**Full-body powered exoskeleton with its stand**

**Who needs it, and why**
- Warehouses and workshops where people lift loads by hand, often above their heads.
- The operator owns the suits, runs them daily and repairs them in its own workshop.

**Goals**
- One person walks, squats and lifts in it. The wearer's own hands hold the load.
- Lifting support: 30 kg overhead, 15 kg to each arm, shared with the wearer.
- The wearer doesn't carry the suit's weight.

**Targets**
- 100 a year.
- Wearers from 1.75 to 1.90 m tall.
- Arms rise 135° from hanging; hips and knees bend 105°.
- Speed: arms 105°/s, legs 270°/s.
- Suit at most 32 kg; suit and stand together at most 65 kg.
- Passes a 900 mm doorway.
- Parks on 900 × 1,050 mm of floor, and doesn't tip when pushed sideways with 70 N at shoulder height.

**Safety**
- An emergency stop to ISO 13850 within the wearer's reach. No single fault may defeat it.
- Without power the legs stay free to step, and a raised load of 15 kg on each arm sinks no faster than 45°/s.

**Site**
- Indoors, dry and dusty.
- 36 V supply. The site's charger gives 42 V and 2 A through a four-pin GX16 plug, which also carries the CAN service link.

**Repair**
- The battery changes by hand, without tools.
- An arm or a leg can be exchanged without opening the trunk.
- Few kinds of spare for whatever wears in the powered joints.

The designer's answer:

**What the suit has to carry**

I budget 28 kg for the suit. With 30 kg of load that makes 58 kg, or 569 N. For a step on one leg I take about 1.3 times that, 730 N, with 40 N·m at the hip. An arm held level carries 15 kg at its cuff, 290 mm from the shoulder's axis: 15 × 9.81 × 0.29 = 43 N·m, and about 45 with the arm's own weight.

**Decisions**

1. **The load goes to the floor.** A suit for the trunk and arms alone would be simpler. It would put its own 18 kg or so and the 30 kg on the wearer's hips, about 470 N, which the brief rules out. So the path runs from arm cuffs through shoulder links, spine, pelvic beam and legs to a sole under each foot.

2. **Six powered joints, twelve free ones.** Shoulder lift, hip flexion and knee are driven. Shoulder blade, shoulder swing, hip abduction and three ankle axes on each side follow the wearer. They run dry in PTFE-lined bushes, so nobody has to grease them.

3. **A strain wave gear on each driven axis.** A screw actuator beside the limb is the alternative. Its lever shrinks: at the ends of a 105° bend it is down to cos 52.5° = 61%, just where a squat needs most. A size 20 strain wave set at 100 to 1 gives 40 N·m rated and 82 peak at every angle, in a housing 90 mm across.

4. **One gear head for all six joints.** Housing, hub, bearing, seal and gear set are the same everywhere, which keeps the spares few. A crossed roller bearing carries the tilt: at the hip 730 N × 66 mm = 48 N·m. A lip seal keeps dust out.

5. **Two motor layouts.** Hips and knees have a 0.75 N·m motor on the gear's axis. Its 5,200 rpm gives 312°/s, and about 52 N·m after losses. Shoulders may be slower, so a 0.5 N·m motor drives through a 20 to 30 tooth belt, 150 to 1 in all. That gives 51 N·m and 120°/s with 194 g of motor instead of 267. Without the belt it would reach only 34 N·m, against the 45 needed.

6. **Stops that spare the gears.** A leg at full speed must not hit metal. A block on the gear head runs in a track in the crank between two polyurethane buffers. They give 6°, and I count on a blow of 130 N·m; the gear bears 147 for a moment. The controller halts the slower shoulder 2° short of a hardened dowel in a slot; what a blow there at full speed does to the gear is still to be worked out.

7. **A stiff pelvis.**
   - The legs hang 143.5 mm ahead of the beam's middle, so a step twists the beam with 730 × 0.1435 + 40 = 145 N·m. The beam is 15 mm of 7075. At 12 mm the strips beside its windows would see at least a quarter more, with little margin in fatigue.
   - The corner bars, 50 × 18 mm in 6061, lie further back and see 157 N·m, about 37 MPa in shear. At 15 mm it would be about 50, again with little margin in fatigue.
   - The hip crank, 10 mm of 7075, is bent by 730 N × 81 mm = 59 N·m. Beside its window 34 mm of width remains: 104 MPa.

8. **A spine with two rails.** With both arms level and loaded, about 130 N·m bends the spine. Two rails, each 12 wide and 28 deep, take it at some 41 MPa. Weaker than the rails is the 14 mm thick top end above them: at its two M6 threads 40 mm of width remains, which sees 99 MPa. The threads notch it and every lift loads it anew, so its fatigue life isn't shown and has to be calculated.

9. **Legs that adjust, a back that doesn't.** The thigh slides from 420 to 480 mm under a clamp with two screws; the shank is set from 390 to 470 in steps of 10. The 528 mm from hip to shoulder axis is fixed and suits a wearer of about 1.83 m. A telescoping spine would put a joint in a beam bent by 130 N·m and in the cables' way.

10. **Losing power safely.** The stop button has two contacts. One cuts the supply of every motor driver's logic and gates; the other opens the main bus. Either removes all torque without software. The legs have no brake, so the wearer can step by turning the gears backward. In each shoulder a relay drops and lays three resistors across the motor, so the arm sinks slowly.

11. **Stand.** The suit drops onto two pins, and two hand knobs secure it. The 6 mm base plate is 570 wide and reaches 750 mm ahead of the post, under the hanging feet.

**Making 100 a year**

- No piece repeats often enough for moulds or dies. Frame and joint pieces are milled or turned from aluminium: mostly 7075 where steps load them hardest, mostly 6061 elsewhere. The pelvic corners are bent from soft 6061 bar, hardened to T6 and then drilled; bar bent hard could crack.
- Gear housings, 600 a year, are turned, so bearing and gear seats come out round and in line.
- Shafts, shoulder blade pins and the stand's pins are turned from 42CrMo4. The other free hinges turn on bought shoulder screws.
- Covers are printed in ABS and mostly painted. They are split where the printer's size asks for it.
- Stand: steel plate cut by laser, a sawn tube and a turned flange, welded and screwed.
- Harness: cut fabric, sewn.
- Bought: gear sets, motors, bearings, seals, bushes, belts, cells, switches, connectors, buckles and screws.

**Cables**

- A 5 mm cable to each drive carries 36 V, the stop line and CAN, behind its own 8 A fuse.
- Shoulder cables run up the spine and through the front link tube. Knee cables leave under the yoke in a loop, with a second loop for the thigh's setting.
- The lead to the sole's sensor crosses the knee on its axis, so bending doesn't pull it.

**Assembly**

1. Build six gear heads, then the motors.
2. Clamp each leg drive's 8 mm plate between gear head and motor, and the shoulder housing's between gear head and input carrier; add the leg drives' magnets and driver boards.
3. Bolt spine, beam, corners and hip drives together; fit main board, battery bay and cables; close the covers.
4. Set the trunk on the stand's pins; add battery, shoulder harness and hand control.
5. Build each leg and hang it on its hip.
6. Fit the waist belt. Build the shoulder links and arms, tension the belts before the driver boards go on above them, and drop the links onto their pins.
7. Zero the joints and test both stop channels.

**Service**

The pack comes out when two latches are slid outward. A leg comes off at its abduction hinge and an arm at its swing hinge, each after unplugging one connector; the leg's elastic strap pulls off the belt. The hip drives do need the yoke opened.

**Check against the brief**

| Target | Verdict |
|---|---|
| 30 kg overhead | Met for short lifts with 15 kg at each cuff: 45 N·m against 51 from the motor. Held level, it exceeds the gear's rated 40. Missed with arms stretched and in deep squats, see below |
| Suit's weight off the wearer | Met standing on both feet, though the free ankles leave the balance to the wearer. Missed on one leg: the free abduction hinge leaves the wearer to hold the trunk level, 569 N × 0.281 m = 160 N·m. It needs a closer inward stop, and a thigh, crank, pelvic corners and gear head bearing, the same in all six joints, that bear a step's 730 N × 0.281 m = 205 N·m; to be tested |
| Wearers 1.75 to 1.90 m | Legs met: by usual proportions thighs measure 429 to 466 mm and shanks 431 to 467, within both settings. Back missed by up to about 25 mm; the cuff slides along the arm |
| Arms 135°, hips and knees 105° | Met: 150°, 120°, 120° |
| 105 and 270°/s | 120 and 312 by motor speed; to be tested under load |
| Suit 32 kg, all 65 kg | Estimated at 28 kg, and 50 to 55 kg with the stand, before the changes below; to be weighed |
| 900 mm doorway | Met: 726 mm over the knee covers, about 805 with thighs 6° out |
| Parking place | Met: about 805 × 910 mm of the 900 × 1,050 |
| Tipping | Met: 70 N × 1.57 m = 110 N·m against 490 N × 0.285 m = 140 |
| Stop to ISO 13850 | Button within reach on the right shoulder strap; two channels, to be tested. Missed in colour: the lid behind the red button is black and must be yellow. Also missed in a deep squat, where a stop may make the wearer fall, see below |
| Free legs, slow sinking | No brake in the legs, but the effort to turn their gears backward is to be tested; sinking estimated at 38°/s, to be tested; missed with arms stretched, see below |
| Dust | Gear outputs sealed; the whole to be tested |
| 36 V, charger, CAN | Supply and charging met: ten cells in series give 36 V and are full at 42, through a four-pin GX16 socket in the yoke; CAN link to be tested |
| Repair | Met: two hand latches free the battery; each limb leaves at one hinge and one connector, with the trunk closed; all powered joints share one gear set, roller bearing and seal, beside two kinds of ball bearing, one belt and one buffer |

**Weak spots**

- In a deep squat each leg carries about 285 N. With the knee 200 mm off that line it needs 57 N·m. The hip, with the 440 mm thigh level, is 240 mm off it and needs up to 68. Both are over the rated 40, so the wearer gives a share. A stop there leaves all of it to the wearer, who may fall: knees and hips need damping that still lets them step, to be worked out.
- With arms stretched, 15 kg in a hand some 600 mm out asks 88 N·m, more than the gear's peak. The wearer carries the rest. Without power this load sinks at some 38 × 88 / 45 = 74°/s, over the 45 allowed; the shoulders need stronger braking that still keeps a stop at full speed within the gear's 147 N·m, to be worked out.
- The pelvic corners, and the beam beside its windows, are loaded anew by every step and need a step test: a break would throw the wearer. A held hip hinge asks for more than their 18 and 15 mm.
- With the legs at their longest, the soles clear the stand's base by only 1 mm. A toe that droops by 1° sinks 3 mm and touches, so the post must be longer.

**Still to do**

The model that follows has none of these changes yet.

1. Before release: draw and test a held hip hinge, the crank, thigh, gear head bearing and pelvis that bear it, knee and hip damping, shoulder braking, a longer post and a yellow lid behind the stop button; work out the shoulder stop's blow and the spine's fatigue.
2. Meanwhile, ask the buyer: one back length or several? Are 17 N·m at each squatting knee, up to 28 at each hip and 48 at each stretched arm, when held, a fair share for the wearer?

design.py (build123d, millimetres) builds the pieces and their assembly, and ends with product, the parts list, where each made piece names the folder of its shop programs. Its other words: bodies: what moves as one, the first standing still; joins: how the copies of a body hold; joints: a tree, each at 0 in the pose drawn; stops: copies that meet at the end of a range; couples: gears, screws, belts and cables; springs: their two ends; cables: drawn only; order: each copy with the way it comes from, and how far; show: about six seconds of the product at work; yearly: how many are made in a year; spec: the ratings, loads, sizes and flows of such a product; drives: what moves each axis; tools: tool points with their payload; tolerances: datums, sizes and fits that matter, by piece. Part 1 of 4:

FILE: design.py
"""Full-body powered exoskeleton on its stand: six strain wave drives, twelve passive hinges, a waist yoke with the battery, and the harness."""

import functools
import math
from collections import defaultdict, namedtuple

from build123d import *


# ---------------------------------------------------------------- axes and links
# The wearer faces -y and his left is +x. Pieces of the limbs are drawn with x down the limb and z outward.
HIP_Z, SHOULDER_Z = 1040, 1568
HIP_X = 243  # seat of the hip's circular spline
BLADE_X, BLADE_Y, LINK = 33, 150, 190  # shoulder blade pivot, and from it to the swing hinge
ARM_OUT, ARM_AHEAD = 21, 124  # from the swing hinge to the lift drive's output face
CUFF_AT = 290  # from the lift axis to the arm cuff
ABDUCT_DOWN, ABDUCT_OUT = 92, 38  # from the hip drive to the abduction hinge
THIGH, KNEE_OUT = 348, 6  # from the abduction hinge to the knee drive
SHANK, SHANK_IN = 420, 43  # from the knee drive to the ankle's pitch axis
ANKLE_DROP, FOOT_IN = 36, 88  # from the pitch to the roll axis, and from there to the foot's middle

# From stop to stop. The controller halts the shoulder 2 degrees short of each, and slows hip and knee to rest where their buffers touch.
RANGE = {"blade": (-10, 14), "swing": (-20, 70), "shoulder": (-32, 152), "hip": (-20, 120), "abduction": (-25, 25), "knee": (0, 120),
         "swivel": (-60, 60), "pitch": (-45, 45), "roll": (-10, 10)}
POSE = {"left": {"blade": 8, "swing": 0, "shoulder": 2, "hip": 15, "abduction": 6, "knee": 5, "swivel": -50, "pitch": 2, "roll": 0},
        "right": {"blade": 8, "swing": 0, "shoulder": 2, "hip": 20, "abduction": 6, "knee": 50, "swivel": 10, "pitch": 0, "roll": 0}}

# ---------------------------------------------------------------- screws and fits
PITCH = {3: 0.5, 4: 0.7, 5: 0.8, 6: 1.0, 8: 1.25, 10: 1.5, 14: 1.0}  # M14 is the connectors' fine thread
CLEAR = {3: 3.4, 4: 4.5, 5: 5.5, 6: 6.6, 8: 9}
SINK = {3: 6.8, 4: 9.1, 5: 11.3}  # mouths of countersinks
TIGHT, SLIP = 0.02, 0.02  # press fit of a dowel; play of a pilot or of a dowel's free end
LEAD, FORK_LEAD = 0.5, 1  # lead-in chamfers
SPRUNG = 0.2
WALL, TUBE_WALL = 2.5, 2  # printed covers; aluminium tubes

# ---------------------------------------------------------------- gear head of all six drives
# z = 0 is the circular spline's seat; the output lies toward -z, the motor toward +z.
RATIO = 100
DRIVE_D, NOSE_D, NOSE_Z = 90, 82, -33
PLATE, PLATE_BORE = 8, 74  # the link's own plate, clamped between gear head and motor
SPLINE_D, SPLINE_W, CUP_Z, CUP_BOSS_TOP, WAVE_TOP = 70, 7.5, -21.3, -17, 12.2  # strain wave set, size 20
ROLLER_D, ROLLER_OD, ROLLER_Z0, ROLLER_Z1 = 50, 66, -32, -24  # crossed roller bearing, on h5 and in H7
RETAINER_GAP, JOURNAL_TOP, CLAMP_T, CLAMP_RELIEF = 0.3, -25, 3, 0.2  # retainer and clamp ring grip its rings at any width in their tolerance
SEAL_D, SEAL_OD, RETAINER_Z = 55, 63, -37
OUTPUT_Z, PILOT_D = -38, 20
STOP_R, STOP_DEPTH, STOP_SLOT = 37, 7, 4.5  # the dowel that ends the shoulder's travel, how far it goes into the housing, and the depth of its slot
# At hip and knee a block on the gear head runs in a closed track of the crank, between two buffers: radii, height, and arc in degrees.
TRACK_R, TRACK_DEPTH = (28, 43), 8
STOP_BLOCK_R, STOP_BLOCK_T, STOP_BLOCK_ARC, STOP_SCREW_SUNK = (28.5, 42.5), 8.5, 40, 4.5
BUFFER_R, BUFFER_ARC = (29.5, 41.5), 22
CLOCK_R = 41  # a second dowel, in line with it, lets the gear head onto its plate in one position only
STOP_TURN = {"hip": -sum(RANGE["hip"]) / 2, "knee": sum(RANGE["knee"]) / 2, "shoulder": 90 + sum(RANGE["shoulder"]) / 2}  # where both stand on the left side
SHIM_T = 0.15  # friction shim between flexspline and hub
MOTOR_TOP, COVER_TOP, STACK_Z = 37, 39.5, 19.5
BEARING_Z = (14, 27)  # the rotor's two bearings
BOARD_D, BOARD_T, BOARD_Z = 56, 1.6, 41.5
ROD_Z, MAGNET_GRIP = -28, 4  # the sensor rod stands on the hub here; the magnet's cup goes so far onto it
MAGNET_SEAT, MAGNET_SEAT_DEPTH, MAGNET_CUP_BORE = 5.9, 2.5, 2.9  # 0.1 tight on the magnet and on the rod
WINDING_R, WINDING_Z = 34, 13.5  # room for the stator's lower coil ends
JOURNAL, BEARING_SEAT, BEARING_FLOAT = 6.005, 10.51, 1  # radii for a 6801, k5 and H7; room for the rear one's wave washer
ROTOR_SEAT, ROTOR_TIGHT = 14, 0.05  # the rotor carrier's bore, H7; the shaft, h6, is so much larger that it still grips when the motor is hot
MOTOR_POCKETS_Z = 13
KEY_Z, KEY_L, KEY_FLOOR = 6, 10, 2.7


def ring(d, count, z, start=0.0, x=0.0):
    return [(x + d / 2 * math.cos(a), d / 2 * math.sin(a), z) for a in (math.radians(start + k * 360 / count) for k in range(count))]


def grid(xs, ys, zs):
    return [(x, y, z) for x in xs for y in ys for z in zs]


def both(v):
    return (-v, v)


def travel(joint):
    return RANGE[joint][1] - RANGE[joint][0]


MOUNT_HOLES = functools.partial(ring, 81, 6, start=30)  # M4
SPLINE_HOLES = functools.partial(ring, 62, 12, start=15)  # M3
CUP_HOLES = functools.partial(ring, 24, 8)  # M3
RETAINER_HOLES = functools.partial(ring, 73, 6, start=30)  # M3
CLAMP_HOLES = functools.partial(ring, 44, 6, start=15)  # M3
STOP_SCREW, STOP_DOWELS = [(-STOP_R, 0)], [ring(2 * STOP_R, 1, 0, 180 + angle)[0] for angle in both(12)]  # M4; 5 mm
OUTPUT_HOLES = functools.partial(ring, 40, 6, start=30)  # M5
OUTPUT_DOWELS = functools.partial(ring, 40, 2)  # 5 mm; they carry the torque
BOARD_HOLES = functools.partial(ring, 48, 3, start=60)  # M3
BUS_SOCKET, PEG = (-1.5, 17), (3.85, 4.32)  # the board's five-way Micro-Fit socket, and its pegs from the middle pin
PHASE_HOLES, HALL_SOCKET, SOLE_SOCKET_TURN = [(18.3, y) for y in (7.8, 0, -7.8)], (2.8, -23.4), 210
SOLE_SOCKET = ring(47, 1, 0, SOLE_SOCKET_TURN)[0][:2]
GAUGE_SOCKET = (-0.4, -8.4)  # upright; for the strain gauges and the brake relay
PLUG_R, PLUG_Z = 26.5, 4.4  # the sockets' mouths, from the board's middle and its underside
LEAD_HOLE, HALL_HOLE = (ring(61, 1, 0, angle)[0][:2] for angle in (0, -110))  # the motor's leads come through its cover here

# ---------------------------------------------------------------- shoulder
UNIT_R, HUB_R, BELT_C = 52, 38, 166.5  # ends of the housing and the distance between them
UNIT_COVER = [(8, 51, 37), (30, 50, 36.5), (48, 46.5, 34), (58, 40, 29), (64, 32, 23)]  # height, radius at the top, radius at the hub
UNIT_WALL, UNIT_FLOOR = 2.5, 3
UNIT_POCKET = [(-20, 50, 8), (-20, 66), (-41, 66, 8), (-38.5, 108, 8), (-20, 108), (-20, 138, 8)]  # across and along; one half
CABLE_IN, CABLE_WAYS = [(72, y) for y in both(33)], [(86, y) for y in both(30)]  # in the inner plate, beside the bar, and in the housing
UNIT_SCREWS = [(58, -32), (58, 32), (116, -26), (116, 26)]
CROWN_TURNS, CROWN_R = both(150), 40.5  # two more at the cover's top go into the input carrier
CROWN_SCREWS = [ring(2 * CROWN_R, 1, 0, angle)[0] for angle in CROWN_TURNS]
HUB_D, HUB_TOP, HUB_SCREW = 72, 66, 29
BELT_TEETH, MOTOR_TEETH, INPUT_TEETH, BELT_PITCH, PULLEY_TOP, BELT_Z = 136, 20, 30, 3, 44.7, 30.85
INPUT_FLAT, MOTOR_FLAT, FLAT_FROM, BELT_GATE = 3.5, 2.5, PULLEY_TOP - 7.5, 17
CAN_D, CAN_Z, CAN_STACK, CAN_NOSE = 65, -30, -10, 23.5
CAN_HOLES = functools.partial(ring, 40, 4, start=45)
CAN_NOTCH, CAN_NOTCH_Z = 16, -22  # the motor's leads leave the can here
CARRIER_Z, STANDOFF, INPUT_END = 15, 35, 43
UNIT_BOARD_Z, UNIT_BOARD_TURN = CARRIER_Z + STANDOFF + 2, -60  # its plug points down the housing
RELAY_AT, RELAY_L, RELAY_W, RELAY_SEAT = 90, 68, 38, UNIT_FLOOR + 2  # the brake board, under the belt
RELAY_HOLES, RELAY_PADS, RELAY_PITCH, RELAY_SOCKET = [(x, 0) for x in both(29)], [(x, -14) for x in both(22)], 4.8, (0, 14)
RELAY_FEET = [(RELAY_AT + x, y) for x, y in RELAY_HOLES]
BADGE, BADGE_SUNK = (24, 100, -15, 15, 14), 0.8
EAR_R, EAR_T = 42, 7  # the shoulder arm's ears, which hold the ends of its stop slot
INNER_T = 2
BAR_FROM, BAR_TO, BAR_W, BAR_T = 75, 325, 48, 16
BAR_ROWS, BAR_SCREWS, BAR_Y = range(65, 116, 10), (85, 115), 13  # the cuff is set 270, 280 or 290 from the lift axis
BAR_CHANNEL, BAR_LEAD_X, BAR_GAUGE_X = 9, 133, 146  # the strain gauges lie in its channel, and their lead leaves through the wall
BLOCK_W, BLOCK_Z = 34, -8
TUBES, TUBE_D = {"rear": (30, 7), "front": (-27, 36)}, 22  # across and above the pivot
BLOCK_SLOPE = ((46, 19), (-20, 53))
END_X, END_T, LUG = 142, 22, 26
FERRULE = 36
PIN_D, PIN_DEPTH, PIN_TOP, BLADE_STOP, BLADE_STOP_DEPTH = 16, 26, 26, 18.5, 18

# ---------------------------------------------------------------- passive hinges
Hinge = namedtuple("Hinge", "pin bush width gap lug nose stop_r stop_d stop_l")
BIG = Hinge(12, 14, 50, 32, 29.96, 20, 14, 6, 45)  # shoulder swing and hip abduction
SMALL = Hinge(10, 12, 30, 20, 17.96, 17, 12.5, 4, 28)  # ankle
WASHER_T = 1.5  # a large washer on each side of the fork keeps the stop's dowel in

# ---------------------------------------------------------------- torso
FRONT_Y, PART_Y, BACK_Y = 116, 136, 210  # liner's face, parting, white shell's back
PART_GAP = 0.4  # between liner and shell
SEAM_X, SEAM_Z, SEAM_TURN = 130, 1200, 55  # the shell is split here for the printer
YOKE_Z, TOP_Z, EDGE_R = 1030, 1552, 14
BACK_OUTLINE = [(150, YOKE_Z), (150, 1169), (77, 1180, 55), (49, 1400, 300), (47, 1472, 30), (92, 1510, 25), (92, TOP_Z)]
BACK_CURVE = [(BACK_Y, 1000), (BACK_Y, 1215, 250), (162, 1470, 200), (162, 1570)]
NOTCH = [(45, 1506, 10), (73, 1529, 10), (73, 1570)]
SLOT = [(34, 1218, 4), (10.5, 1264, 20), (10.5, 1406, 10)]
NECK_PANEL = [(14, 1424, 14), (25, 1440, 14), (25, 1478, 14), (40, 1510)]
# The yoke's sides wrap round (SEAM_X, 0): angle, radius inside and outside, bottom, top, edge radius.
# Behind the hip its underside rises clear of the fork's sweep, so that the gap there doesn't close as the thigh swings back.
SIDE_ROWS = [(0, 116, 210, 1030, 1172, 14), (15, 117, 211, 1028, 1164, 16), (30, 118, 208, 1023, 1156, 19), (45, 117, 200, 1017, 1146, 22),
             (60, 112, 187, 1009, 1130, 22), (75, 106, 172, 994, 1111, 21), (90, 103, 166, 977, 1103, 20)]
BLISTER_X, CAP_D = 303, 36
YOKE_SCREWS, SIDE_SCREWS = grid(both(112), [151], [1044]), grid([178], [151], [1042, 1136])
SIDE_SCREW, LINER_SCREWS = (66, 1038), [(54, 1024), (-53, HIP_Z)]  # y, z
BATTERY_W, BATTERY_H, BATTERY_Z, BATTERY_Y, LATCH_X, LAMP_X = 156, 56, 1150, 140, 91, -14
LATCH_TRAVEL, LATCH_FLOOR = 5, 3.5
SCOOP, SCOOP_Y = [(21, 1090, 5), (33, 1122)], 198  # for the fingers, under the battery
PORT_Z, BUTTON_Z = 1103, 1066
LEG_CABLE, CONNECTOR_D, CONNECTOR_SEAT = (240, 108, 1014), 14, 4  # the leg's cable leaves the yoke here, by a connector in a flat seat
SPINE_Y, BEAM_Y, HEAD_Y, HEAD_TOP = 122, 151, 175, 1559
RAIL_X, RAIL_W, RAIL_Y, RAIL_FROM, RAIL_TO = 30, 12, 150, 1183, 1504  # the spine's two deep rails
SPINE_BOLTS, HEAD_BOLTS, HEAD_BACK_BOLTS = grid(both(30), [SPINE_Y], [1072, 1102]), grid(both(15), [SPINE_Y], [1538]), grid(both(14), [HEAD_Y], [1520])
NECK_SCREWS = grid(both(RAIL_X), [RAIL_Y], [1457])
BELT_PLATE_Z, PAD_PLATE_Z, HARNESS_ROWS, HARNESS_T, HARNESS_Y = 1072, 1478, both(14), 2, 112.5  # plates clamp belt and back pad to the spine
BELT_SCREWS, PAD_SCREWS = (grid(both(RAIL_X), [SPINE_Y], [z + row for row in HARNESS_ROWS]) for z in (BELT_PLATE_Z, PAD_PLATE_Z))
BELT_CUSHION_Z, PAD_CUSHION_Z, CUSHION_T, CUSHION_TAPE_X, CUSHION_TAPE_T = 1066, 1496, 10, 60, 3  # a cushion covers each plate and its screws
LINER_LOW = grid(both(RAIL_X), [SPINE_Y], [1225])
BAY_SCREWS = grid(both(28), [PART_Y], [BATTERY_Z])
CORNER_FROM, CORNER_TO, CORNER_Z, CORNER_H, CORNER_T, CORNER_R = 124, 50, 1078, 50, 18, 60
CORNER_X, CORNER_Y = (134, 160), (59, 79)  # its bolts, in rows 32 apart
CORNER_ROWS = (CORNER_Z - 16, CORNER_Z + 16)
CORNER_DOWEL_X, CORNER_DOWEL_Y = sum(CORNER_X) / 2, sum(CORNER_Y) / 2
CORNER_CLIP_X, CORNER_CLIP_Z = CORNER_DOWEL_X, 4  # the cable clip's hole lies amid the bolts, out of the length that each step twists
MAIN_W, MAIN_H, MAIN_Z, MAIN_GAP = 140, 52, 1087, 6
DRIVE_SOCKETS = {"hip": (50.5, -3), "knee": (50.5, 8), "shoulder": (50.5, -14)}  # on both sides; the board's y runs down
MAIN_SOCKETS = {"battery": (36, 18), "control": (-50, 19), "button": (-12, 19), "service": (-12, -19), "brake": (20, -21.8)}
MAIN_HOLES = [(x, y) for x in both(65) for y in both(21)]
BRAKE_X, BRAKE_Z, BRAKE_HOLES = -58, 1088, [(9.9 * s, 9.15 * s) for s in both(1)]  # the brake resistor, on the beam's front
BRAKE_SCREWS = [(BRAKE_X + x, PART_Y, BRAKE_Z + z) for x, z in BRAKE_HOLES]
DOCK_Z, DOCK_TOP, DOCK_Y, DOCK_BOLTS = 1022, 1056, 186, grid(both(20), [BEAM_Y], [1046])
DOCK_X, DOCK_PIN_X, DOCK_PIN_D, DOCK_PIN_L, KNOB_X = 73, 40, 16, 27, 63  # the suit drops onto two pins; two hand knobs secure it

# ---------------------------------------------------------------- leg
CRANK_R, CRANK_T, HIP_EAR = 45, 10, 16  # the hip fork's ears pass under the yoke as the thigh swings back
FORK_BOLTS = [(x, y) for x in (80, 102) for y in both(14)]
THIGH_END, THIGH_W, THIGH_IN, THIGH_OUT, TONGUE_W = 190, 46, -12, 14, 36
CLAMP_FROM, CLAMP_BOLTS, CLAMP_WEB, GUARD_Z, GUARD_TOP = 130, (139, 165), 7, 41, 68
CLAMP_W, CLAMP_GIB = 58, (150, 1)  # a screw in each cheek takes up its play on the bar
SET_STEP, THIGH_SETS, SHANK_SETS = 10, range(-2, 5), range(-3, 6)  # the thigh slides from 420 to 480; the shank is set in steps from 390 to 470
GUARD_OUTLINE = [(10, -26, 16), (200, -52, 20), (200, 52, 20), (10, 26, 16)]
GUARD_WINDOW = [(50, -17, 8), (174, -34, 10), (174, 34, 10), (50, 17, 8)]
GUARD_CHANNEL = [(30, 17, 4), (168, 36, 4), (168, 45, 4), (30, 26, 4)]
GUARD_HIGH, GUARD_LOW = [(39, y) for y in both(11)], [(183, y) for y in both(23.5)]
KNEE_COVER = [(35, 49.5, 124, 22), (50, 49, 123, 21), (61, 46, 110, 18), (70, 38, 82, 13), (76, 24, 44, 8)]  # height, radius at the knee, length, radius at the top
KNEE_SCREWS, KNEE_SEAM_R = (-54, -96), 19
CUFF_UP, CUFF_SPACER, CUFF_WAIST, CUFF_TILT = 115, 61, 8.5, 8  # the band ends 60 above the knee's axis in front, and 85 behind
KNEE_CLIP_X, KNEE_GAUGE_X, LEAD_CLIP = -82, -70, (36, 9.5)  # on the slider, and on the shank head
CUFF_DOWEL, CUFF_DOWEL_HOLE = 11, 4.2  # a dowel in each end of the spacer keeps the cuff from turning
SOCKET_FROM, SOCKET_TO, SOCKET_W, SHANK_D = 48, 104, 34, 28
TUBE_FROM, TUBE_TO, SHANK_BOLT = 58, 336, 80
PLUG_D, PLUG_L, PLUG_BOLT, PLUG_COLLAR, PLUG_BORE, PLUG_HOLLOW = 23.7, 139, 311, 14, 16, 92
SWIVEL_SUNK = 14  # the swivel screw's shoulder lies so deep in the plug, which spares its neck the bending
FORK_TOP, FORK_GAP, SWIVEL_STOP = 26, 25.5, 12  # the fork's gap ends so far above the pitch axis
CROSS_R, CROSS_NECK = 16.5, -19
FOOT_Z, FOOT_T, SOLE_T = 33, 6, 8  # the foot plate lies so far under the roll axis
TOE_STRAP_Y = -112
# The heel cup is bent from sheet: half its width and its back, inside; the radii at its back and at its feet; the edges of its band; the feet's ends.
HEEL_R, HEEL_BACK, HEEL_T, HEEL_ROLL, HEEL_BEND, HEEL_BAND, HEEL_FOOT_X, HEEL_FOOT_Y = 56, 81, 4, 40, 5, (46, 82), 30, (-4, 33)
SENSOR_Y, SENSOR_T, SENSOR_LEAD = (38, -84), 0.4, (64.5, 53)  # force sensing film between plate and sole
FOOT_OUTLINE = [(-61, 86, 56), (-61, -8, 20), (-46, -48, 40), (-67, -88, 30), (-67, -176, 28), (67, -176, 28), (67, -88, 30), (46, -48, 12),
                (61, -19, 6), (105, -19, 8), (105, 19, 8), (61, 19, 6), (61, 86, 56)]
BRACKET_BOLTS, HEEL_SCREWS = [(x, y) for x in both(9) for y in both(9)], [(x, y) for x in both(39) for y in (4, 25)]

# ---------------------------------------------------------------- stand
BASE_W, BASE_FRONT, BASE_BACK, BASE_T, BASE_R = 570, -750, 160, 6, 200
POST_Y, POST_D, POST_WALL, FLANGE_D, FLANGE_T, FLANGE_H, CRADLE_T = 168, 45, 2.5, 96, 10, 34, 8
FLANGE_HOLES = functools.partial(ring, 76, 6, start=30)  # M6

# ---------------------------------------------------------------- bands: flat blanks that are rolled
# A band starts at the origin along +x with its underside on z = 0. A run ends with its edges at low and high; holes are (along, across, d).
Run = namedtuple("Run", "length low high holes", defaults=((),))
Bend = namedtuple("Bend", "angle radius")
Band = namedtuple("Band", "thickness low high steps")


THIGH_FLAT, ARM_FLAT, CUFF_SCREW_IN, SHELL_T, BAND_T = 28, 22, 11, 4, 6  # half the shells' flats; the band's screws stand so far in from their ends


def cuff_band(flat, near, far, radius, side, wraps, holes):
    """Its middle lies in the shell; its ends overlap on the far side and close by hook-and-loop. near, far: its edges there; wraps: how far the inner and the outer end go round."""
    small, middle = radius - BAND_T, flat + radius - BAND_T
    under, over = (middle + way * (BAND_T + 1) / 2 for way in both(1))
    return Band(BAND_T, *far, [Run(3, *far), Bend(wraps[0], under), Run(side, *near), Bend(90, small), Run(2 * flat, *near, holes), Bend(90, small), Run(side, *far), Bend(wraps[1], over), Run(3, *far)])


def cuff_shell(flat, height, radius, wrap, holes):
    h = height / 2
    return Band(SHELL_T, 8 - h, h - 8, [Run(12, -h, h), Bend(wrap, radius), Run(2 * flat, -h, h, holes), Bend(wrap, radius), Run(12, 8 - h, h - 8)])


def cuff_holes(flat, rows, d, bolts, bolt_d):
    return [(flat + s, w, d) for s in both(flat - CUFF_SCREW_IN) for w in both(rows)] + [(flat, w, bolt_d) for w in bolts]


ARM_BOLTS = both(14)
THIGH_BAND = cuff_band(THIGH_FLAT, (-60, 36), (-44, 40), 56, 48, (140, 90), cuff_holes(THIGH_FLAT, 18, CLEAR[4], [0], 15))  # closes on girths from 390 to 580
ARM_BAND = cuff_band(ARM_FLAT, (-31, 31), (-31, 31), 32, 68, (175, 60), cuff_holes(ARM_FLAT, 16, CLEAR[4], ARM_BOLTS, 11))  # closes on girths from 255 to 420
THIGH_SHELL = cuff_shell(THIGH_FLAT, 56, 56, 70, cuff_holes(THIGH_FLAT, 18, 4, [0], CLEAR[8]) + [(THIGH_FLAT, -CUFF_DOWEL, CUFF_DOWEL_HOLE)])
ARM_SHELL = cuff_shell(ARM_FLAT, 52, 32, 90, cuff_holes(ARM_FLAT, 16, 4, ARM_BOLTS, CLEAR[5]))
BELT_BACK = 72  # half of the belt's flat back; its edges are heights above the hip axis
PAD_T = 5  # padded fabric
WAIST_BELT = Band(PAD_T, -62, 38, [Run(16, -76, 54), Run(29, -76, 62), Bend(45, 30), Run(107, -52, 82), Bend(45, 30),
                                Run(2 * BELT_BACK, -52, 82, [(BELT_BACK + x, z - HIP_Z, CLEAR[4]) for x, _, z in BELT_SCREWS]),
                                Bend(45, 30), Run(107, -76, 62), Bend(45, 30), Run(29, -76, 54), Run(16, -62, 38)])
SEAT_STRAP = Band(PAD_T, -158, -122, [Run(45, -212, -160), Run(56, -246, -186), Bend(45, 30), Run(36, -260, -197), Run(72, -260, -197), Run(36, -246, -186), Bend(45, 30), Run(56, -212, -160), Run(45, -158, -122)])
THIGH_STRAP = Band(3, -38, 38, [Run(70, -38, 38), Run(70, -22, 22), Run(75, -20, 20)])
BELT_STRAP = Band(2, -19, 19, [Run(260, -19, 19), Run(20, -10, 10)])
STRAP_Z = 1500
CONTROL_AT, CONTROL_FEET = (24, 84), both(14)  # on the right strap
SHOULDER_STRAP = Band(PAD_T, 76, 125, [Run(40, 80, 156), Bend(195, 43), Run(30, 74, 156), Run(110, 56, 134), Run(88, 56, 128, [(CONTROL_AT[0] + s, CONTROL_AT[1], 3.6) for s in CONTROL_FEET]), Bend(-15, 100),
                                   Run(80, 76, 136), Run(50, 112, 148), Run(30, 122, 148)])
BRACE_STRAP = Band(2, -12.5, 12.5, [Run(60, -12.5, 12.5), Bend(90, 2), Run(1, -12.5, 12.5), Bend(90, 2), Run(205, -12.5, 12.5)])  # from the belt to a shoulder strap's ladder lock, pulled short
STRAP_LOOP = Band(2, -12.5, 12.5, [Run(74, -12.5, 12.5)])
CHEST_Z, CHEST_STRAP, STRAP_TAIL = 1202, Band(2, -12.5, 12.5, [Run(112, -12.5, 12.5)]), Band(2, -9, 9, [Run(130, -7, 7), Run(36, -12.5, 12.5)])
# Each binding is a padded strap that carries the ratchet, and the ratchet's ladder from the foot's other side.
TOE_STRAP = Band(3, -22, 22, [Run(16, -22, 22, [(8, 0, CLEAR[4])]), Bend(90, 3), Run(16, -22, 22), Bend(-90, 28), Run(34, -22, 22, [(17, 0, CLEAR[4])]), Bend(-35, 28), Run(6, -16, 16)])
TOE_LADDER = Band(2, -10, 10, [Run(16, -10, 10, [(8, 0, CLEAR[4])]), Bend(90, 3), Run(22, -10, 10), Bend(-90, 29), Run(3, -10, 10)])
ANKLE_STRAP = Band(6, -11, 11, [Run(30, -11, 11, [(11, 0, CLEAR[4])]), Run(50, -24, 24), Bend(90, 33), Run(34, -24, 24, [(17, 0, CLEAR[4])]), Bend(35, 33), Run(6, -18, 18)])
ANKLE_LADDER = Band(2, -6, 6, [Run(20, -10, 10, [(6, 0, CLEAR[4])]), Run(60, -10, 10), Bend(90, 37), Run(3, -10, 10)])
CLIP_T, CLIP_SCREW, CLIP_CABLE, CLIPS = 1.2, 5, 15.5, {"Cable clip": (5, 1), "Lead clip": (3.2, 0.3)}  # the cable's diameter, and the radius at the upper leg
STRAP_PIVOT, STRAP_RISE = (18, 34), 38  # the ankle strap's screws in the heel cup, and its slope
REMOTE_OUTLINE = [(-37, 50, 26), (-37, 5, 40), (-26, -50, 20), (26, -50, 20), (37, 5, 40), (37, 50, 26)]
REMOTE_T, REMOTE_SCREWS, REMOTE_KEYS, DISPLAY_Y = 24, [(0, 42), (0, -42)], {"stop": (12, -22), "mode": (-12, -22)}, 16

X, Y, Z = (1, 0, 0), (0, 1, 0), (0, 0, 1)
NX, NY, NZ = (-1, 0, 0), (0, -1, 0), (0, 0, -1)
LOW, HIGH = (Align.CENTER, Align.CENTER, Align.MIN), (Align.CENTER, Align.CENTER, Align.MAX)
ADD, CUT, KEEP = Mode.ADD, Mode.SUBTRACT, Mode.INTERSECT


# ================================================================ sketches and features
def outline(*points):
    """A polygon; a third number rounds that corner."""
    area = sum(a[0] * b[1] - b[0] * a[1] for a, b in zip(points, points[1:] + points[:1]))
    with BuildSketch() as sketch:
        Polygon(*[p[:2] for p in (points if area > 0 else points[::-1])], align=None)
        for x, y, radius in (p for p in points if len(p) > 2):
            fillet(sketch.vertices().sort_by_distance((x, y, 0))[0], radius)
    return sketch.sketch


def mirrored(half):
    """The outline that is symmetric about its second axis."""
    return outline(*half, *[(-p[0], *p[1:]) for p in half[::-1]])


def rectangle(x0, x1, y0, y1, radius=0):
    return outline(*[(x, y, radius) if radius else (x, y) for x, y in ((x0, y0), (x1, y0), (x1, y1), (x0, y1))])


def disc(radius, x=0, y=0):
    with BuildSketch() as sketch:
        with Locations((x, y)):
            Circle(radius)
    return sketch.sketch


def teardrop(r0, x1, r1):
    """Two circles, at the origin and at x1, and their tangents."""
    way = math.copysign(1, x1)
    s = (r0 - r1) / abs(x1)
    c = math.sqrt(1 - s * s)
    a, b = (way * r0 * s, r0 * c), (x1 + way * r1 * s, r1 * c)
    with BuildSketch() as sketch:
        with BuildLine():
            Line(a, b)
            ThreePointArc(b, (x1 + way * r1, 0), (b[0], -b[1]))
            Line((b[0], -b[1]), (a[0], -a[1]))
            ThreePointArc((a[0], -a[1]), (-way * r0, 0), a)
        make_face()
    return sketch.sketch


def stop_slot(radius, middle, half, pin, x=0, y=0):
    """A curved slot, in which a dowel travels half degrees to each side of middle."""
    half -= math.degrees(0.1 / radius)
    with BuildSketch() as sketch:
        with BuildLine(mode=Mode.PRIVATE) as path:
            CenterArc((x, y), radius, middle - half, 2 * half)
        SlotArc(path.edge(), pin + 0.2)
    return sketch.sketch


def sector(radii, middle, arc, corner):
    """A piece of a ring, with round corners."""
    with BuildSketch() as sketch:
        with BuildLine():
            inner = CenterArc((0, 0), radii[0], middle - arc / 2, arc)
            outer = CenterArc((0, 0), radii[1], middle - arc / 2, arc)
            Line(inner @ 0, outer @ 0)
            Line(inner @ 1, outer @ 1)
        make_face()
        fillet(sketch.vertices(), corner)
    return sketch.sketch


def fork_gap(gap, root, mouth, *radius):
    """The gap between a fork's ears, along the second axis, with a lead-in at its mouth."""
    lead = math.copysign(FORK_LEAD, mouth - root)
    return mirrored([(gap / 2, root, *radius), (gap / 2, mouth - lead), (gap / 2 + 2 * FORK_LEAD, mouth + lead)])


def prism(sketch, start, end, axis="z", mode=ADD):
    """Extrudes along an axis. The sketch's own axes are (x, y), (y, z) or (x, z)."""
    plane, way = {"z": (Plane.XY.offset(start), Z), "x": (Plane.YZ.offset(start), X), "y": (Plane.XZ.offset(-start), Y)}[axis]
    extrude(plane * sketch, amount=end - start, dir=way, mode=mode)


def spin(*profile, mode=ADD):
    """Revolves (radius, z) points about z; a third number chamfers that corner."""
    points = []
    for before, p, after in zip(profile[-1:] + profile[:-1], profile, profile[1:] + profile[:1]):
        corner = Vector(*p[:2])
        points += [tuple(corner + (Vector(*q[:2]) - corner).normalized() * p[2])[:2] for q in (before, after)] if len(p) > 2 else [p]
    revolve(Plane.XZ * outline(*points), Axis.Z, mode=mode)


def facing(points, way):
    return Locations(*[Plane(p, z_dir=way) for p in points])


def drill(points, way, d, depth, mode=CUT):
    """Holes that open toward way."""
    with facing(points, way):
        Cylinder(d / 2, depth, align=HIGH, mode=mode)


def boss(points, way, d, height, mode=ADD):
    with facing(points, way):
        Cylinder(d / 2, height, align=LOW, mode=mode)


def sink(points, way, d, mouth):
    with facing(points, way):
        Cone(d / 2, mouth / 2, (mouth - d) / 2, align=HIGH, mode=CUT)


def tap(points, way, m, depth, through=False):
    drill(points, way, m, depth)
    if not through:
        drill(points, way, round(m - PITCH[m], 1), depth + 3 * PITCH[m])


def seat(points, way, d, depth, through=False):
    """A reamed or bored hole with its lead-in, at both ends if it goes through."""
    drill(points, way, d, depth)
    sink(points, way, d, d + 2 * LEAD)
    if through:
        sink([Vector(p) - Vector(way) * depth for p in points], -Vector(way), d, d + 2 * LEAD)


def dowel_hole(points, way, d, depth):
    """Blind and reamed, with the drill's depth beyond."""
    drill(points, way, d - TIGHT, depth)
    drill(points, way, d - 0.2, depth + 1)


def countersink(points, way, m, depth):
    drill(points, way, CLEAR[m], depth)
    sink(points, way, CLEAR[m], SINK[m])


def screw_wells(points, way, m, floor=3):
    """In a cover: the boss stands on points, and the screw's head lies floor above them."""
    boss(points, way, CLEAR[m], 100, CUT)
    boss([Vector(p) + Vector(way) * floor for p in points], way, 2 * m + 0.5, 100, CUT)


def at(points, z):
    return [(p[0], p[1], z) for p in points]


def turned(points, angle):
    return [tuple(Vector(p).rotate(Axis.Z, angle)) for p in points]


def band_places(band):
    """Where each step of a band starts."""
    places = [Location()]
    for step in band.steps:
        if isinstance(step, Run):
            places.append(places[-1] * Pos(step.length, 0, 0))
        else:
            centre = band.thickness + step.radius if step.angle > 0 else -step.radius
            places.append(places[-1] * Pos(0, 0, centre) * Rot(0, -step.angle, 0) * Pos(0, 0, -centre))
    return places


def rolled(band):
    low, high, t = band.low, band.high, band.thickness
    with BuildPart() as strip:
        for place, step in zip(band_places(band), band.steps):
            if isinstance(step, Run):
                extrude(place * outline((0, low), (step.length, step.low), (step.length, step.high), (0, high)), amount=t, dir=Plane(place).z_dir)
                for s, w, d in step.holes:
                    drill([(place * Pos(s, w, t)).position], Plane(place).z_dir, d, t)
                low, high = step.low, step.high
            else:
                axis = Axis((0, 0, t + step.radius), NY) if step.angle > 0 else Axis((0, 0, -step.radius), Y)
                revolve(place * (Plane.YZ * rectangle(low, high, 0, t)), axis.located(place), abs(step.angle))
    return strip.part


def other_hand(band):
    """Mirrored, and without holes."""
    steps = [Run(s.length, -s.high, -s.low) if isinstance(s, Run) else s for s in band.steps]
    return Band(band.thickness, -band.high, -band.low, steps)


# ================================================================ gear head and motor
def make_gear_housing():
    r, seat_r, collar = DRIVE_D / 2, (ROLLER_OD + 0.01) / 2, (PLATE_BORE - SLIP) / 2
    with BuildPart() as housing:
        spin((28, 0, LEAD), ((SPLINE_D + SLIP) / 2, 0), ((SPLINE_D + SLIP) / 2, 3.5, LEAD), (collar, 3.5, LEAD), (collar, 0), (r, 0, LEAD), (r, -10.5), (33.5, -11.5), (33.5, -15.5),
             (NOSE_D / 2, -24.5), (NOSE_D / 2, NOSE_Z, LEAD), (seat_r, NOSE_Z, LEAD), (seat_r, ROLLER_Z1), (31, ROLLER_Z1), (31, -10), (28, -10))
        tap(SPLINE_HOLES(0), Z, 3, 5.5)
        tap(MOUNT_HOLES(0), Z, 4, 7)
        tap(RETAINER_HOLES(NOSE_Z), NZ, 3, 7)
        dowel_hole(at([(STOP_R, 0), *STOP_DOWELS], NOSE_Z), NZ, 5, STOP_DEPTH)
        tap(at(STOP_SCREW, NOSE_Z), NZ, 4, 7)
        dowel_hole([(CLOCK_R, 0, 0)], Z, 4, 6)
    return housing.part


def make_output_hub():
    """It also centres the flexspline and holds the sensor rod."""
    pilot, journal, spigot, top = (PILOT_D - SLIP) / 2, (ROLLER_D - 0.006) / 2, (16 - SLIP) / 2, CUP_Z - SHIM_T
    with BuildPart() as hub:
        spin((0, OUTPUT_Z - 3), (pilot, OUTPUT_Z - 3, LEAD), (pilot, OUTPUT_Z), (SEAL_D / 2, OUTPUT_Z, 0.8), (SEAL_D / 2, ROLLER_Z0), (journal, ROLLER_Z0),
             (journal, JOURNAL_TOP, LEAD), (16, JOURNAL_TOP), (16, top), (spigot, top), (spigot, CUP_Z + 3, LEAD), (0, CUP_Z + 3))
        tap(CUP_HOLES(top), Z, 3, 7)
        tap(CLAMP_HOLES(JOURNAL_TOP), Z, 3, 6)
        dowel_hole([(0, 0, CUP_Z + 3)], Z, 3, CUP_Z + 3 - ROD_Z)
        tap(OUTPUT_HOLES(OUTPUT_Z), NZ, 5, 9)
        dowel_hole(OUTPUT_DOWELS(OUTPUT_Z), NZ, 5, 8)
    return hub.part


def make_clamp_ring():
    """Its heel stands on the hub and its lip on the bearing's inner ring. Six M3 between them put 7 kN on that ring, which stays seated up to 95 N m of tilt."""
    top, relieved, pilot = JOURNAL_TOP + CLAMP_T, JOURNAL_TOP + CLAMP_RELIEF, ROLLER_D / 2 - 0.1
    with BuildPart() as clamp:
        spin((16.2, JOURNAL_TOP, 0.3), (17.5, JOURNAL_TOP), (17.5 + CLAMP_RELIEF, relieved), (pilot, relieved, 0.3), (pilot, ROLLER_Z1), (27.5, ROLLER_Z1), (27.5, top, 0.3), (16.2, top, 0.3))
        countersink(CLAMP_HOLES(top), Z, 3, CLAMP_T)
    return clamp.part


def make_flexspline_washer(thickness=2):
    with BuildPart() as washer:
        prism(disc(16), 0, thickness)
        drill([(0, 0, thickness)], Z, 16, thickness)
        drill(CUP_HOLES(thickness), Z, CLEAR[3], thickness)
    return washer.part


def make_bearing_retainer():
    spigot, face = (ROLLER_OD - 2 * SLIP) / 2, NOSE_Z - RETAINER_GAP
    with BuildPart() as retainer:
        spin((SEAL_OD / 2, RETAINER_Z, LEAD), (NOSE_D / 2, RETAINER_Z), (NOSE_D / 2, face), (spigot, face), (spigot, ROLLER_Z0, 0.3), (30, ROLLER_Z0), (30, NOSE_Z), (SEAL_OD / 2, NOSE_Z))
        countersink(RETAINER_HOLES(RETAINER_Z), NZ, 3, 4)
        drill(at([(STOP_R, 0), *STOP_DOWELS], RETAINER_Z), NZ, 5 + SLIP, 4)
        drill(at(STOP_SCREW, RETAINER_Z), NZ, CLEAR[4], 4)
    return retainer.part


def make_stop_block():
    face = RETAINER_Z - STOP_BLOCK_T
    with BuildPart() as block:
        prism(sector(STOP_BLOCK_R, 180, STOP_BLOCK_ARC, 1), face, RETAINER_Z)
        drill(at(STOP_DOWELS, face), NZ, 5 + SLIP, STOP_BLOCK_T)
        drill(at(STOP_SCREW, face), NZ, CLEAR[4], STOP_BLOCK_T)
        drill(at(STOP_SCREW, face), NZ, 7.5, STOP_SCREW_SUNK)
    return block.part


def make_stop_buffer():
    """Polyurethane of 55 Shore D, 0.9 kN a mm. Run into at full speed it gives 6 degrees, and keeps the blow to 130 N m; the reducer bears 147 for a moment."""
    with BuildPart() as buffer:
        prism(sector(BUFFER_R, 180, BUFFER_ARC, 2), 0, TRACK_DEPTH)
    return buffer.part


def collar_profile():
    """What motor housing and input carrier share: the collar that centres them on the circular spline, and the lip under the first bearing."""
    bore, collar = (SPLINE_D + SLIP) / 2, (PLATE_BORE - 2 * SLIP) / 2
    return [(BEARING_SEAT, BEARING_Z[0]), (9.25, BEARING_Z[0]), (9.25, 12.8), (12, 12.8), (12, 11), (bore, 11), (bore, 4, LEAD), (collar, 4, LEAD), (collar, PLATE), (DRIVE_D / 2, PLATE, LEAD)]


def make_motor_housing():
    top = BEARING_Z[0] + 5
    with BuildPart() as housing:
        spin(*collar_profile(), (DRIVE_D / 2, MOTOR_TOP, LEAD), (35.025, MOTOR_TOP, LEAD), (35.025, STACK_Z), (WINDING_R, STACK_Z), (WINDING_R, WINDING_Z), (13.5, WINDING_Z), (13.5, top), (BEARING_SEAT, top, LEAD))
        drill(MOUNT_HOLES(MOTOR_TOP), Z, CLEAR[4], MOTOR_TOP - PLATE)
        for angle in range(0, 360, 60):  # pockets between the screws
            prism(stop_slot(40, angle, 19.5, 6.2), MOTOR_POCKETS_Z, MOTOR_TOP, mode=CUT)
    return housing.part


def make_motor_cover():
    low, lip, under = BEARING_Z[1], BEARING_Z[1] + 5 + BEARING_FLOAT, MOTOR_TOP - 1.5
    with BuildPart() as cover:
        spin((BEARING_SEAT, low, LEAD), (13.5, low, LEAD), (13.5, under), (35, under, LEAD), (35, MOTOR_TOP), (DRIVE_D / 2, MOTOR_TOP), (DRIVE_D / 2, COVER_TOP, LEAD), (9.25, COVER_TOP), (9.25, lip), (BEARING_SEAT, lip))
        drill(MOUNT_HOLES(COVER_TOP), Z, CLEAR[4], 4)
        tap(BOARD_HOLES(COVER_TOP), Z, 3, 4, through=True)
        drill(at([LEAD_HOLE, HALL_HOLE], COVER_TOP), Z, 8 - TIGHT, 4)
    return cover.part


def wave_end():
    """The end of an input shaft that carries the wave generator, with the groove for its circlip."""
    return [(1.8, -2.6), (4.495, -2.6, 0.3), (4.495, -1.1), (4.3, -1.1), (4.3, 0), (4.495, 0), (4.495, WAVE_TOP), (JOURNAL, WAVE_TOP, 0.3)]


def keyway():
    with BuildSketch() as slot:
        with Locations((0, KEY_Z)):
            SlotOverall(KEY_L, 3, rotation=90)
    prism(slot.sketch, KEY_FLOOR, 5, "y", CUT)


def make_rotor_shaft():
    low, high, r = BEARING_Z[0] + 5, BEARING_Z[1], (ROTOR_SEAT + ROTOR_TIGHT) / 2
    with BuildPart() as shaft:
        spin(*wave_end(), (JOURNAL, low), (7.4, low), (7.4, low + 0.5), (r, low + 0.5), (r, high, 0.3), (JOURNAL, high), (JOURNAL, high + 5.4, 0.3), (1.8, high + 5.4))
        keyway()
    return shaft.part


def make_rotor_carrier():
    low, high, bore, sleeve = BEARING_Z[0] + 5.5, BEARING_Z[1] - 0.5, ROTOR_SEAT / 2, 19.98
    with BuildPart() as carrier:
        spin((bore, low, LEAD), (17.5, low), (17.5, STACK_Z - 5, LEAD), (21.5, STACK_Z - 5, LEAD), (21.5, STACK_Z - 2), (sleeve, STACK_Z - 2), (sleeve, high, LEAD), (bore, high, LEAD))
    return carrier.part


def make_magnet_cup():
    """Centres the angle magnet. It is pushed onto the sensor rod, and pulls off to free the motor."""
    with BuildPart() as cup:
        spin((MAGNET_CUP_BORE / 2, -MAGNET_GRIP), (3, -MAGNET_GRIP, 0.3), (3, -1.5), (4.5, -1.5), (4.5, MAGNET_SEAT_DEPTH, 0.3),
             (MAGNET_SEAT / 2, MAGNET_SEAT_DEPTH), (MAGNET_SEAT / 2, 0), (MAGNET_CUP_BORE / 2, 0))
    return cup.part


def make_driver_board():
    with BuildPart() as board:
        prism(disc(BOARD_D / 2), 0, BOARD_T)
        drill(BOARD_HOLES(BOARD_T), Z, 3.2, BOARD_T)
        drill(grid([BUS_SOCKET[0] + x for x in both(PEG[0])], [BUS_SOCKET[1] + PEG[1]], [BOARD_T]), Z, 3, BOARD_T)
        drill(at(PHASE_HOLES, BOARD_T), Z, 2.15, BOARD_T)
    return board.part


# ================================================================ shoulder unit
def make_brake_board():
    with BuildPart() as board:
        prism(rectangle(-RELAY_L / 2, RELAY_L / 2, -RELAY_W / 2, RELAY_W / 2), 0, BOARD_T)
        drill(at(RELAY_HOLES, BOARD_T), Z, 3.2, BOARD_T)
        drill([(x + k * RELAY_PITCH, y, BOARD_T) for x, y in RELAY_PADS for k in (-1, 0, 1)], Z, 1.6, BOARD_T)
    return board.part


def make_input_carrier():
    top = BEARING_Z[0] + 10
    with BuildPart() as carrier:
        spin(*collar_profile(), (DRIVE_D / 2, CARRIER_Z, LEAD), (14, CARRIER_Z), (14, top, LEAD), (BEARING_SEAT, top, LEAD))
        drill(turned(MOUNT_HOLES(CARRIER_Z), STOP_TURN["shoulder"]), Z, CLEAR[4], 7)
        tap(turned(BOARD_HOLES(CARRIER_Z), UNIT_BOARD_TURN), Z, 3, 4, through=True)
        tap(at(CROWN_SCREWS, CARRIER_Z), Z, 3, 7, through=True)
    return carrier.part


def make_input_shaft():
    top = BEARING_Z[0] + 10
    with BuildPart() as shaft:
        spin(*wave_end(), (JOURNAL, top), (7.25, top), (7.25, top + 0.5), (3.99, top + 0.5), (3.99, INPUT_END, 0.3), (1.8, INPUT_END))
        keyway()
        prism(rectangle(-5, 5, FLAT_FROM, PULLEY_TOP), INPUT_FLAT, 5, "y", CUT)  # flat for the pulley's set screw
    return shaft.part


def make_motor_can():
    bore = 8.01  # H7 for a 688 bearing, which is bonded
    with BuildPart() as can:
        spin((30.025, CAN_Z, LEAD), (CAN_D / 2, CAN_Z, LEAD), (CAN_D / 2, 0, LEAD), (12, 0), (12, CAN_NOSE, LEAD), (bore, CAN_NOSE, LEAD), (bore, CAN_NOSE - 5), (6.75, CAN_NOSE - 5),
             (6.75, 0.5), (bore, 0.5), (bore, -4.5, LEAD), (29.2, -4.5), (29.2, CAN_STACK), (30.025, CAN_STACK))
        tap(CAN_HOLES(0), Z, 3, 4.5, through=True)
        prism(rectangle(-CAN_D, 0, -CAN_NOTCH, CAN_NOTCH), CAN_Z, CAN_NOTCH_Z, mode=CUT)
    return can.part


def make_motor_shaft():
    with BuildPart() as shaft:
        spin((0, -11), (14.5, -11), (14.5, -24, LEAD), (18, -24, LEAD), (18, -22), (16.485, -22), (16.485, -8, LEAD), (5.2, -8), (5.2, -4.5), (4.004, -4.5), (4.004, CAN_NOSE + 1, 0.3),
             (2.99, CAN_NOSE + 1), (2.99, PULLEY_TOP - 0.5, 0.3), (0, PULLEY_TOP - 0.5))
        prism(rectangle(-5, 5, FLAT_FROM, PULLEY_TOP), MOTOR_FLAT, 5, "y", CUT)  # flat for the pulley's set screw
    return shaft.part


def make_shoulder_housing():
    with BuildSketch() as slots:  # the motor slides to tighten the belt
        with Locations((BELT_C, 0)):
            SlotOverall(28, 25)
        with Locations(*[p[:2] for p in CAN_HOLES(0, x=BELT_C)]):
            SlotOverall(6.4, CLEAR[3])
    with BuildPart() as housing:
        prism(teardrop(UNIT_R, BELT_C, HUB_R), NOSE_Z, PLATE)
        prism(teardrop(UNIT_R - UNIT_WALL, BELT_C, HUB_R - UNIT_WALL), NOSE_Z, 0, mode=CUT)
        for y in both(BAR_Y):
            prism(rectangle(BAR_ROWS[0] - 8, BAR_ROWS[-1] + 5.5, y - 5.5, y + 5.5, 5), NOSE_Z, 0)
        tap(grid(BAR_ROWS, both(BAR_Y), [NOSE_Z]), NZ, 5, 14)
        plate_seat(*both(STOP_TURN["shoulder"]))  # one position makes a left unit, the other a right one
        prism(slots.sketch, 0, PLATE, mode=CUT)
        prism(Rot(0, 0, -90) * mirrored(UNIT_POCKET), UNIT_FLOOR, PLATE, mode=CUT)
        tap(at(UNIT_SCREWS, PLATE) + grid([BELT_C], both(HUB_SCREW), [PLATE]), Z, 3, PLATE, through=True)
        boss(at(RELAY_FEET, 0), Z, 8, RELAY_SEAT)
        tap(at(RELAY_FEET, RELAY_SEAT), Z, 3, RELAY_SEAT, through=True)
        drill(at(CABLE_WAYS, UNIT_FLOOR), Z, 12, UNIT_FLOOR)
        drill(at(CABLE_WAYS, UNIT_FLOOR), Z, 17, UNIT_FLOOR - INNER_T)  # leaves the panel that the grommet takes
    return housing.part


def make_inner_plate():
    with BuildPart() as plate:
        prism(teardrop(UNIT_R, BELT_C, HUB_R), 0, INNER_T)
        drill([(0, 0, INNER_T)], Z, NOSE_D + 1, INNER_T)
        drill(grid(BAR_ROWS, both(BAR_Y), [INNER_T]), Z, CLEAR[5], INNER_T)
        drill(at(CABLE_IN, INNER_T), Z, 12, INNER_T)
    return plate.part


def make_shoulder_cover():
    top = UNIT_COVER[-1][0]
    with BuildPart() as room:
        loft([Plane.XY.offset(z - 1 if k == 0 else z - WALL * (k / 4) ** 2) * teardrop(a - WALL + k // 4, BELT_C, b - WALL + k // 4) for k, (z, a, b) in enumerate(UNIT_COVER)])
        boss(at(UNIT_SCREWS, 0) + at(CROWN_SCREWS, CARRIER_Z), Z, 10, top, CUT)
    with BuildPart() as cover:
        loft([Plane.XY.offset(z) * teardrop(a, BELT_C, b) for z, a, b in UNIT_COVER])
        add(room.part, mode=CUT)
        prism(disc(HUB_D / 2 + 0.4, BELT_C), 0, top + 1, mode=CUT)
        prism(rectangle(BELT_C - 18, BELT_C + 50, -60, 60), 0, top + 1, mode=CUT)
        screw_wells(at(UNIT_SCREWS, PLATE) + at(CROWN_SCREWS, CARRIER_Z), Z, 3, floor=25)
        for x, y in UNIT_SCREWS:  # the wells open outward, where they would leave a feather edge
            prism(rectangle(x - 3.25, x + 3.25, y, 2 * y), top - 6.5, top + 1, mode=CUT)
        for angle in CROWN_TURNS:
            prism(Rot(0, 0, angle) * rectangle(CROWN_R, UNIT_R, -3.25, 3.25), top - 11.5, top + 1, mode=CUT)
        prism(rectangle(*BADGE), top - BADGE_SUNK, top + 1, mode=CUT)
        prism(rectangle(111, 125, -10, 10, 3), top - 6, top + 1, mode=CUT)  # takes the lid's spigot
    return cover.part


def make_badge_plate():
    with BuildPart() as plate:
        prism(shrunk(rectangle(*BADGE), 0.3), 0, 2)
    return plate.part


def make_belt_lid():
    with BuildPart() as lid:
        prism(rectangle(106, 129.5, -15, 15, 3), 0, 4)
        chamfer(lid.faces().sort_by(Axis.Z)[-1].edges(), 1)
        prism(rectangle(111.15, 124.85, -9.85, 9.85, 3), -2.4, 0)
    return lid.part

def make_hub_cap():
    r = HUB_D / 2
    with BuildPart() as cap:
        spin((r - 2, PLATE), (r, PLATE, LEAD), (r, HUB_TOP, 2.5), (0, HUB_TOP), (0, HUB_TOP - 2), (24, HUB_TOP - 2), (24, HUB_TOP - 6), (r - 2, HUB_TOP - 6))
        prism(rectangle(-r - 1, 0, -BELT_GATE, BELT_GATE), PLATE, BELT_Z + 8, mode=CUT)  # the belt leaves here
        drill(grid([0], both(HUB_SCREW), [HUB_TOP]), Z, CLEAR[3], 6)
        drill(grid([0], both(HUB_SCREW), [HUB_TOP]), Z, 6.5, 3.5)
    return cap.part


def make_arm_bar():
    """A channel with a truss of pockets on its outside; z = 0 lies on the unit's inner plate."""
    edge, inside = BAR_W / 2 - 4, BAR_W / 2 - 3.5
    with BuildPart() as bar:
        prism(rectangle(BAR_FROM, BAR_TO, -BAR_W / 2, BAR_W / 2, 6), -BAR_T, 0)
        for k, x in enumerate(range(152, 240, 26)):
            way = (-1) ** k
            prism(outline((x - 22, way * edge, 3.5), (x + 22, way * edge, 3.5), (x, -way * (edge + 2), 3.5)), -4, 0, mode=CUT)
        for y in (-15, 0, 15):  # ribbed end
            prism(rectangle(BAR_TO - 62, BAR_TO - 7, y - 4, y + 4, 3.5), -3, 0, mode=CUT)
        channel = [(6.5, BAR_FROM + 5, 6.3), (6.5, 124), (inside, 124, 6.5), (inside, BAR_TO - 5, 6.5), (6, BAR_TO - 5, 6.5), (6, CUFF_AT - 22)]  # across and along
        prism(Rot(0, 0, -90) * mirrored(channel), -BAR_T, BAR_CHANNEL - BAR_T, mode=CUT)
        drill([(BAR_LEAD_X, BAR_W / 2, BAR_CHANNEL / 2 - BAR_T)], Y, CLEAR[4], BAR_W)
        drill(grid(BAR_SCREWS, both(BAR_Y), [-BAR_T]), NZ, CLEAR[5], BAR_T)
        drill(grid(BAR_SCREWS, both(BAR_Y), [-BAR_T]), NZ, 10, 5)
        tap(grid([CUFF_AT + x for x in ARM_BOLTS], [0], [-BAR_T]), NZ, 5, BAR_T, through=True)
    return bar.part


def make_arm_shell():
    return rolled(ARM_SHELL)


def make_arm_band():
    return rolled(ARM_BAND)


# ================================================================ shoulder link; the origin is on the blade pivot, at the lift axis' height
def tube_seats(start, length):
    seat([(start + length, y, z) for y, z in TUBES.values()], X, TUBE_D + 0.1, length, through=True)


def make_link_block():
    (y0, z0), (y1, z1) = BLOCK_SLOPE
    with BuildPart() as block:
        prism(outline((-43, BLOCK_Z, 2), (y0, BLOCK_Z, 2), (y0, z0, 2), (y1, z1), (-43, z1, 3)), -BLOCK_W / 2, BLOCK_W / 2, "x")
        tube_seats(-BLOCK_W / 2, BLOCK_W)
        seat([(0, 0, PIN_TOP)], Z, PIN_D + 2, PIN_TOP - BLOCK_Z, through=True)
        boss([(0, 0, PIN_TOP)], Z, 26, 40, CUT)
        prism(stop_slot(BLADE_STOP, 90, travel("blade") / 2, 6), BLOCK_Z, BLOCK_Z + 5.5, mode=CUT)
        drill([(BLOCK_W / 2, TUBES["front"][0], 8)], X, 20, BLOCK_W)  # saves weight
        tap([(0, y0, TUBES["rear"][1])], Y, 5, 7, through=True)
        tap([(0, -43, TUBES["front"][1])], NY, 5, 7, through=True)
    return block.part


def make_block_lid():
    with BuildPart() as lid:
        prism(rectangle(-14.5, 14.5, -33, 33, 2), 0, 1)
    return lid.part


def make_blade_pin():
    low, top = HEAD_TOP - SHOULDER_Z - PIN_DEPTH, PIN_TOP + 1.5
    with BuildPart() as pin:
        spin((0, low), (PIN_D / 2 + 0.015, low, 0.8), (PIN_D / 2 + 0.015, low + PIN_DEPTH - 1), (PIN_D / 2 - 0.02, low + PIN_DEPTH - 0.5), (PIN_D / 2 - 0.02, top, 0.8), (0, top))
        tap([(0, 0, top)], Z, 6, 12)
    return pin.part


def make_link_tube():
    with BuildPart() as tube:
        prism(disc(TUBE_D / 2), -BLOCK_W / 2, END_X + END_T)
        prism(disc(TUBE_D / 2 - TUBE_WALL), -BLOCK_W / 2, END_X + END_T, mode=CUT)
    return tube.part


def make_ferrule():
    bore = (TUBE_D + 0.1) / 2
    with BuildPart() as ferrule:
        spin((bore, 0, LEAD), (13.5, 0), (13.5, FERRULE, 1), (bore, FERRULE, LEAD))
    return ferrule.part


def make_connector_bush():
    """Bonded into the front tube's end; the limb connector screws into it."""
    r, spigot = CONNECTOR_D / 2, TUBE_D / 2 - TUBE_WALL - 0.05
    with BuildPart() as bush:
        spin((r, -12), (spigot, -12, LEAD), (spigot, 0), (TUBE_D / 2, 0), (TUBE_D / 2, 2, LEAD), (r, 2))
    return bush.part


LUG_BOLTS, LUG_DOWELS = grid([0], both(8), both(8)), both(11)


def make_end_block():
    with BuildPart() as block:
        prism(outline((-18, -16, 3), (22, -16, 6), (46, -5, 8), (46, 19, 6), (-20, 52, 8), (-43, 52, 6), (-43, 23, 6), (-18, 10, 7)), -END_T / 2, END_T / 2, "x")
        tube_seats(-END_T / 2, END_T)
        drill([(END_T / 2, y, z) for _, y, z in LUG_BOLTS], X, CLEAR[6], END_T)
        drill(grid([END_T / 2], LUG_DOWELS, [0]), X, 5 + SLIP, END_T)
        tap([(0, 46, TUBES["rear"][1])], Y, 5, 7, through=True)
        tap([(0, -43, TUBES["front"][1])], NY, 5, 7, through=True)
    return block.part


SWING_MID = sum(RANGE["swing"]) / 2 + POSE["left"]["blade"]
SWING_STOP = (BIG.stop_r * math.sin(math.radians(SWING_MID)), -BIG.stop_r * math.cos(math.radians(SWING_MID)))


def make_swing_lug():
    """The origin is on the swing hinge."""
    h = BIG.lug / 2
    with BuildSketch() as plan:
        Circle(BIG.nose)
        add(rectangle(-LUG, 0, -16, 16))
        fillet([v for v in plan.vertices() if v.X > -LUG + 1], 7)
    with BuildPart() as lug:
        prism(plan.sketch, -h, h)
        seat([(0, 0, h)], Z, BIG.bush, BIG.lug, through=True)
        drill([(*SWING_STOP, h)], Z, BIG.stop_d + SLIP, BIG.lug)
        tap([(-LUG, y, z) for _, y, z in LUG_BOLTS], NX, 6, 15)
        dowel_hole(grid([-LUG], LUG_DOWELS, [0]), NX, 5, 8)
    return lug.part


def make_shoulder_arm():
    """From the swing hinge, at the origin, to the lift drive's output."""
    h, pad = BIG.width / 2, ARM_OUT - 12
    with BuildPart() as arm:
        prism(outline((ARM_OUT, -ARM_AHEAD - h), (ARM_OUT, -44, 40), (BIG.nose, -24), (BIG.nose, BIG.nose, BIG.nose - 0.01), (-BIG.nose, BIG.nose, BIG.nose - 0.01), (-BIG.nose, -12, 20),
                      (pad, -76, 40), (pad, -ARM_AHEAD - h)), -h, h)
        prism(rectangle(ARM_OUT - EAR_T, ARM_OUT, -ARM_AHEAD - h, -70), -2 * h, 2 * h)
        prism(Pos(-ARM_AHEAD, 0) * stem(EAR_R, ARM_AHEAD + 30, h, 0, 12), -30, 30, "x", KEEP)
        prism(Rot(0, 0, -90) * fork_gap(BIG.gap, -25, BIG.nose, 6.5), -30, 30, "x", CUT)
        prism(rectangle(-78, -33, -16, 16, 9), -30, 30, "x", CUT)
        prism(stop_slot(STOP_R, 0, travel("shoulder") / 2, 5, -ARM_AHEAD), ARM_OUT - STOP_SLOT, ARM_OUT, "x", CUT)
        seat([(0, 0, h)], Z, BIG.pin + 0.02, BIG.width, through=True)
        prism(stop_slot(BIG.stop_r, -90, travel("swing") / 2, BIG.stop_d), -h, h, mode=CUT)
        seat([(ARM_OUT, -ARM_AHEAD, 0)], X, PILOT_D, 12)
        drill([(ARM_OUT, y - ARM_AHEAD, x) for x, y, _ in OUTPUT_HOLES(0)], X, CLEAR[5], 12)
        drill([(ARM_OUT, y - ARM_AHEAD, x) for x, y, _ in OUTPUT_DOWELS(0)], X, 5 + SLIP, 12)
    return arm.part
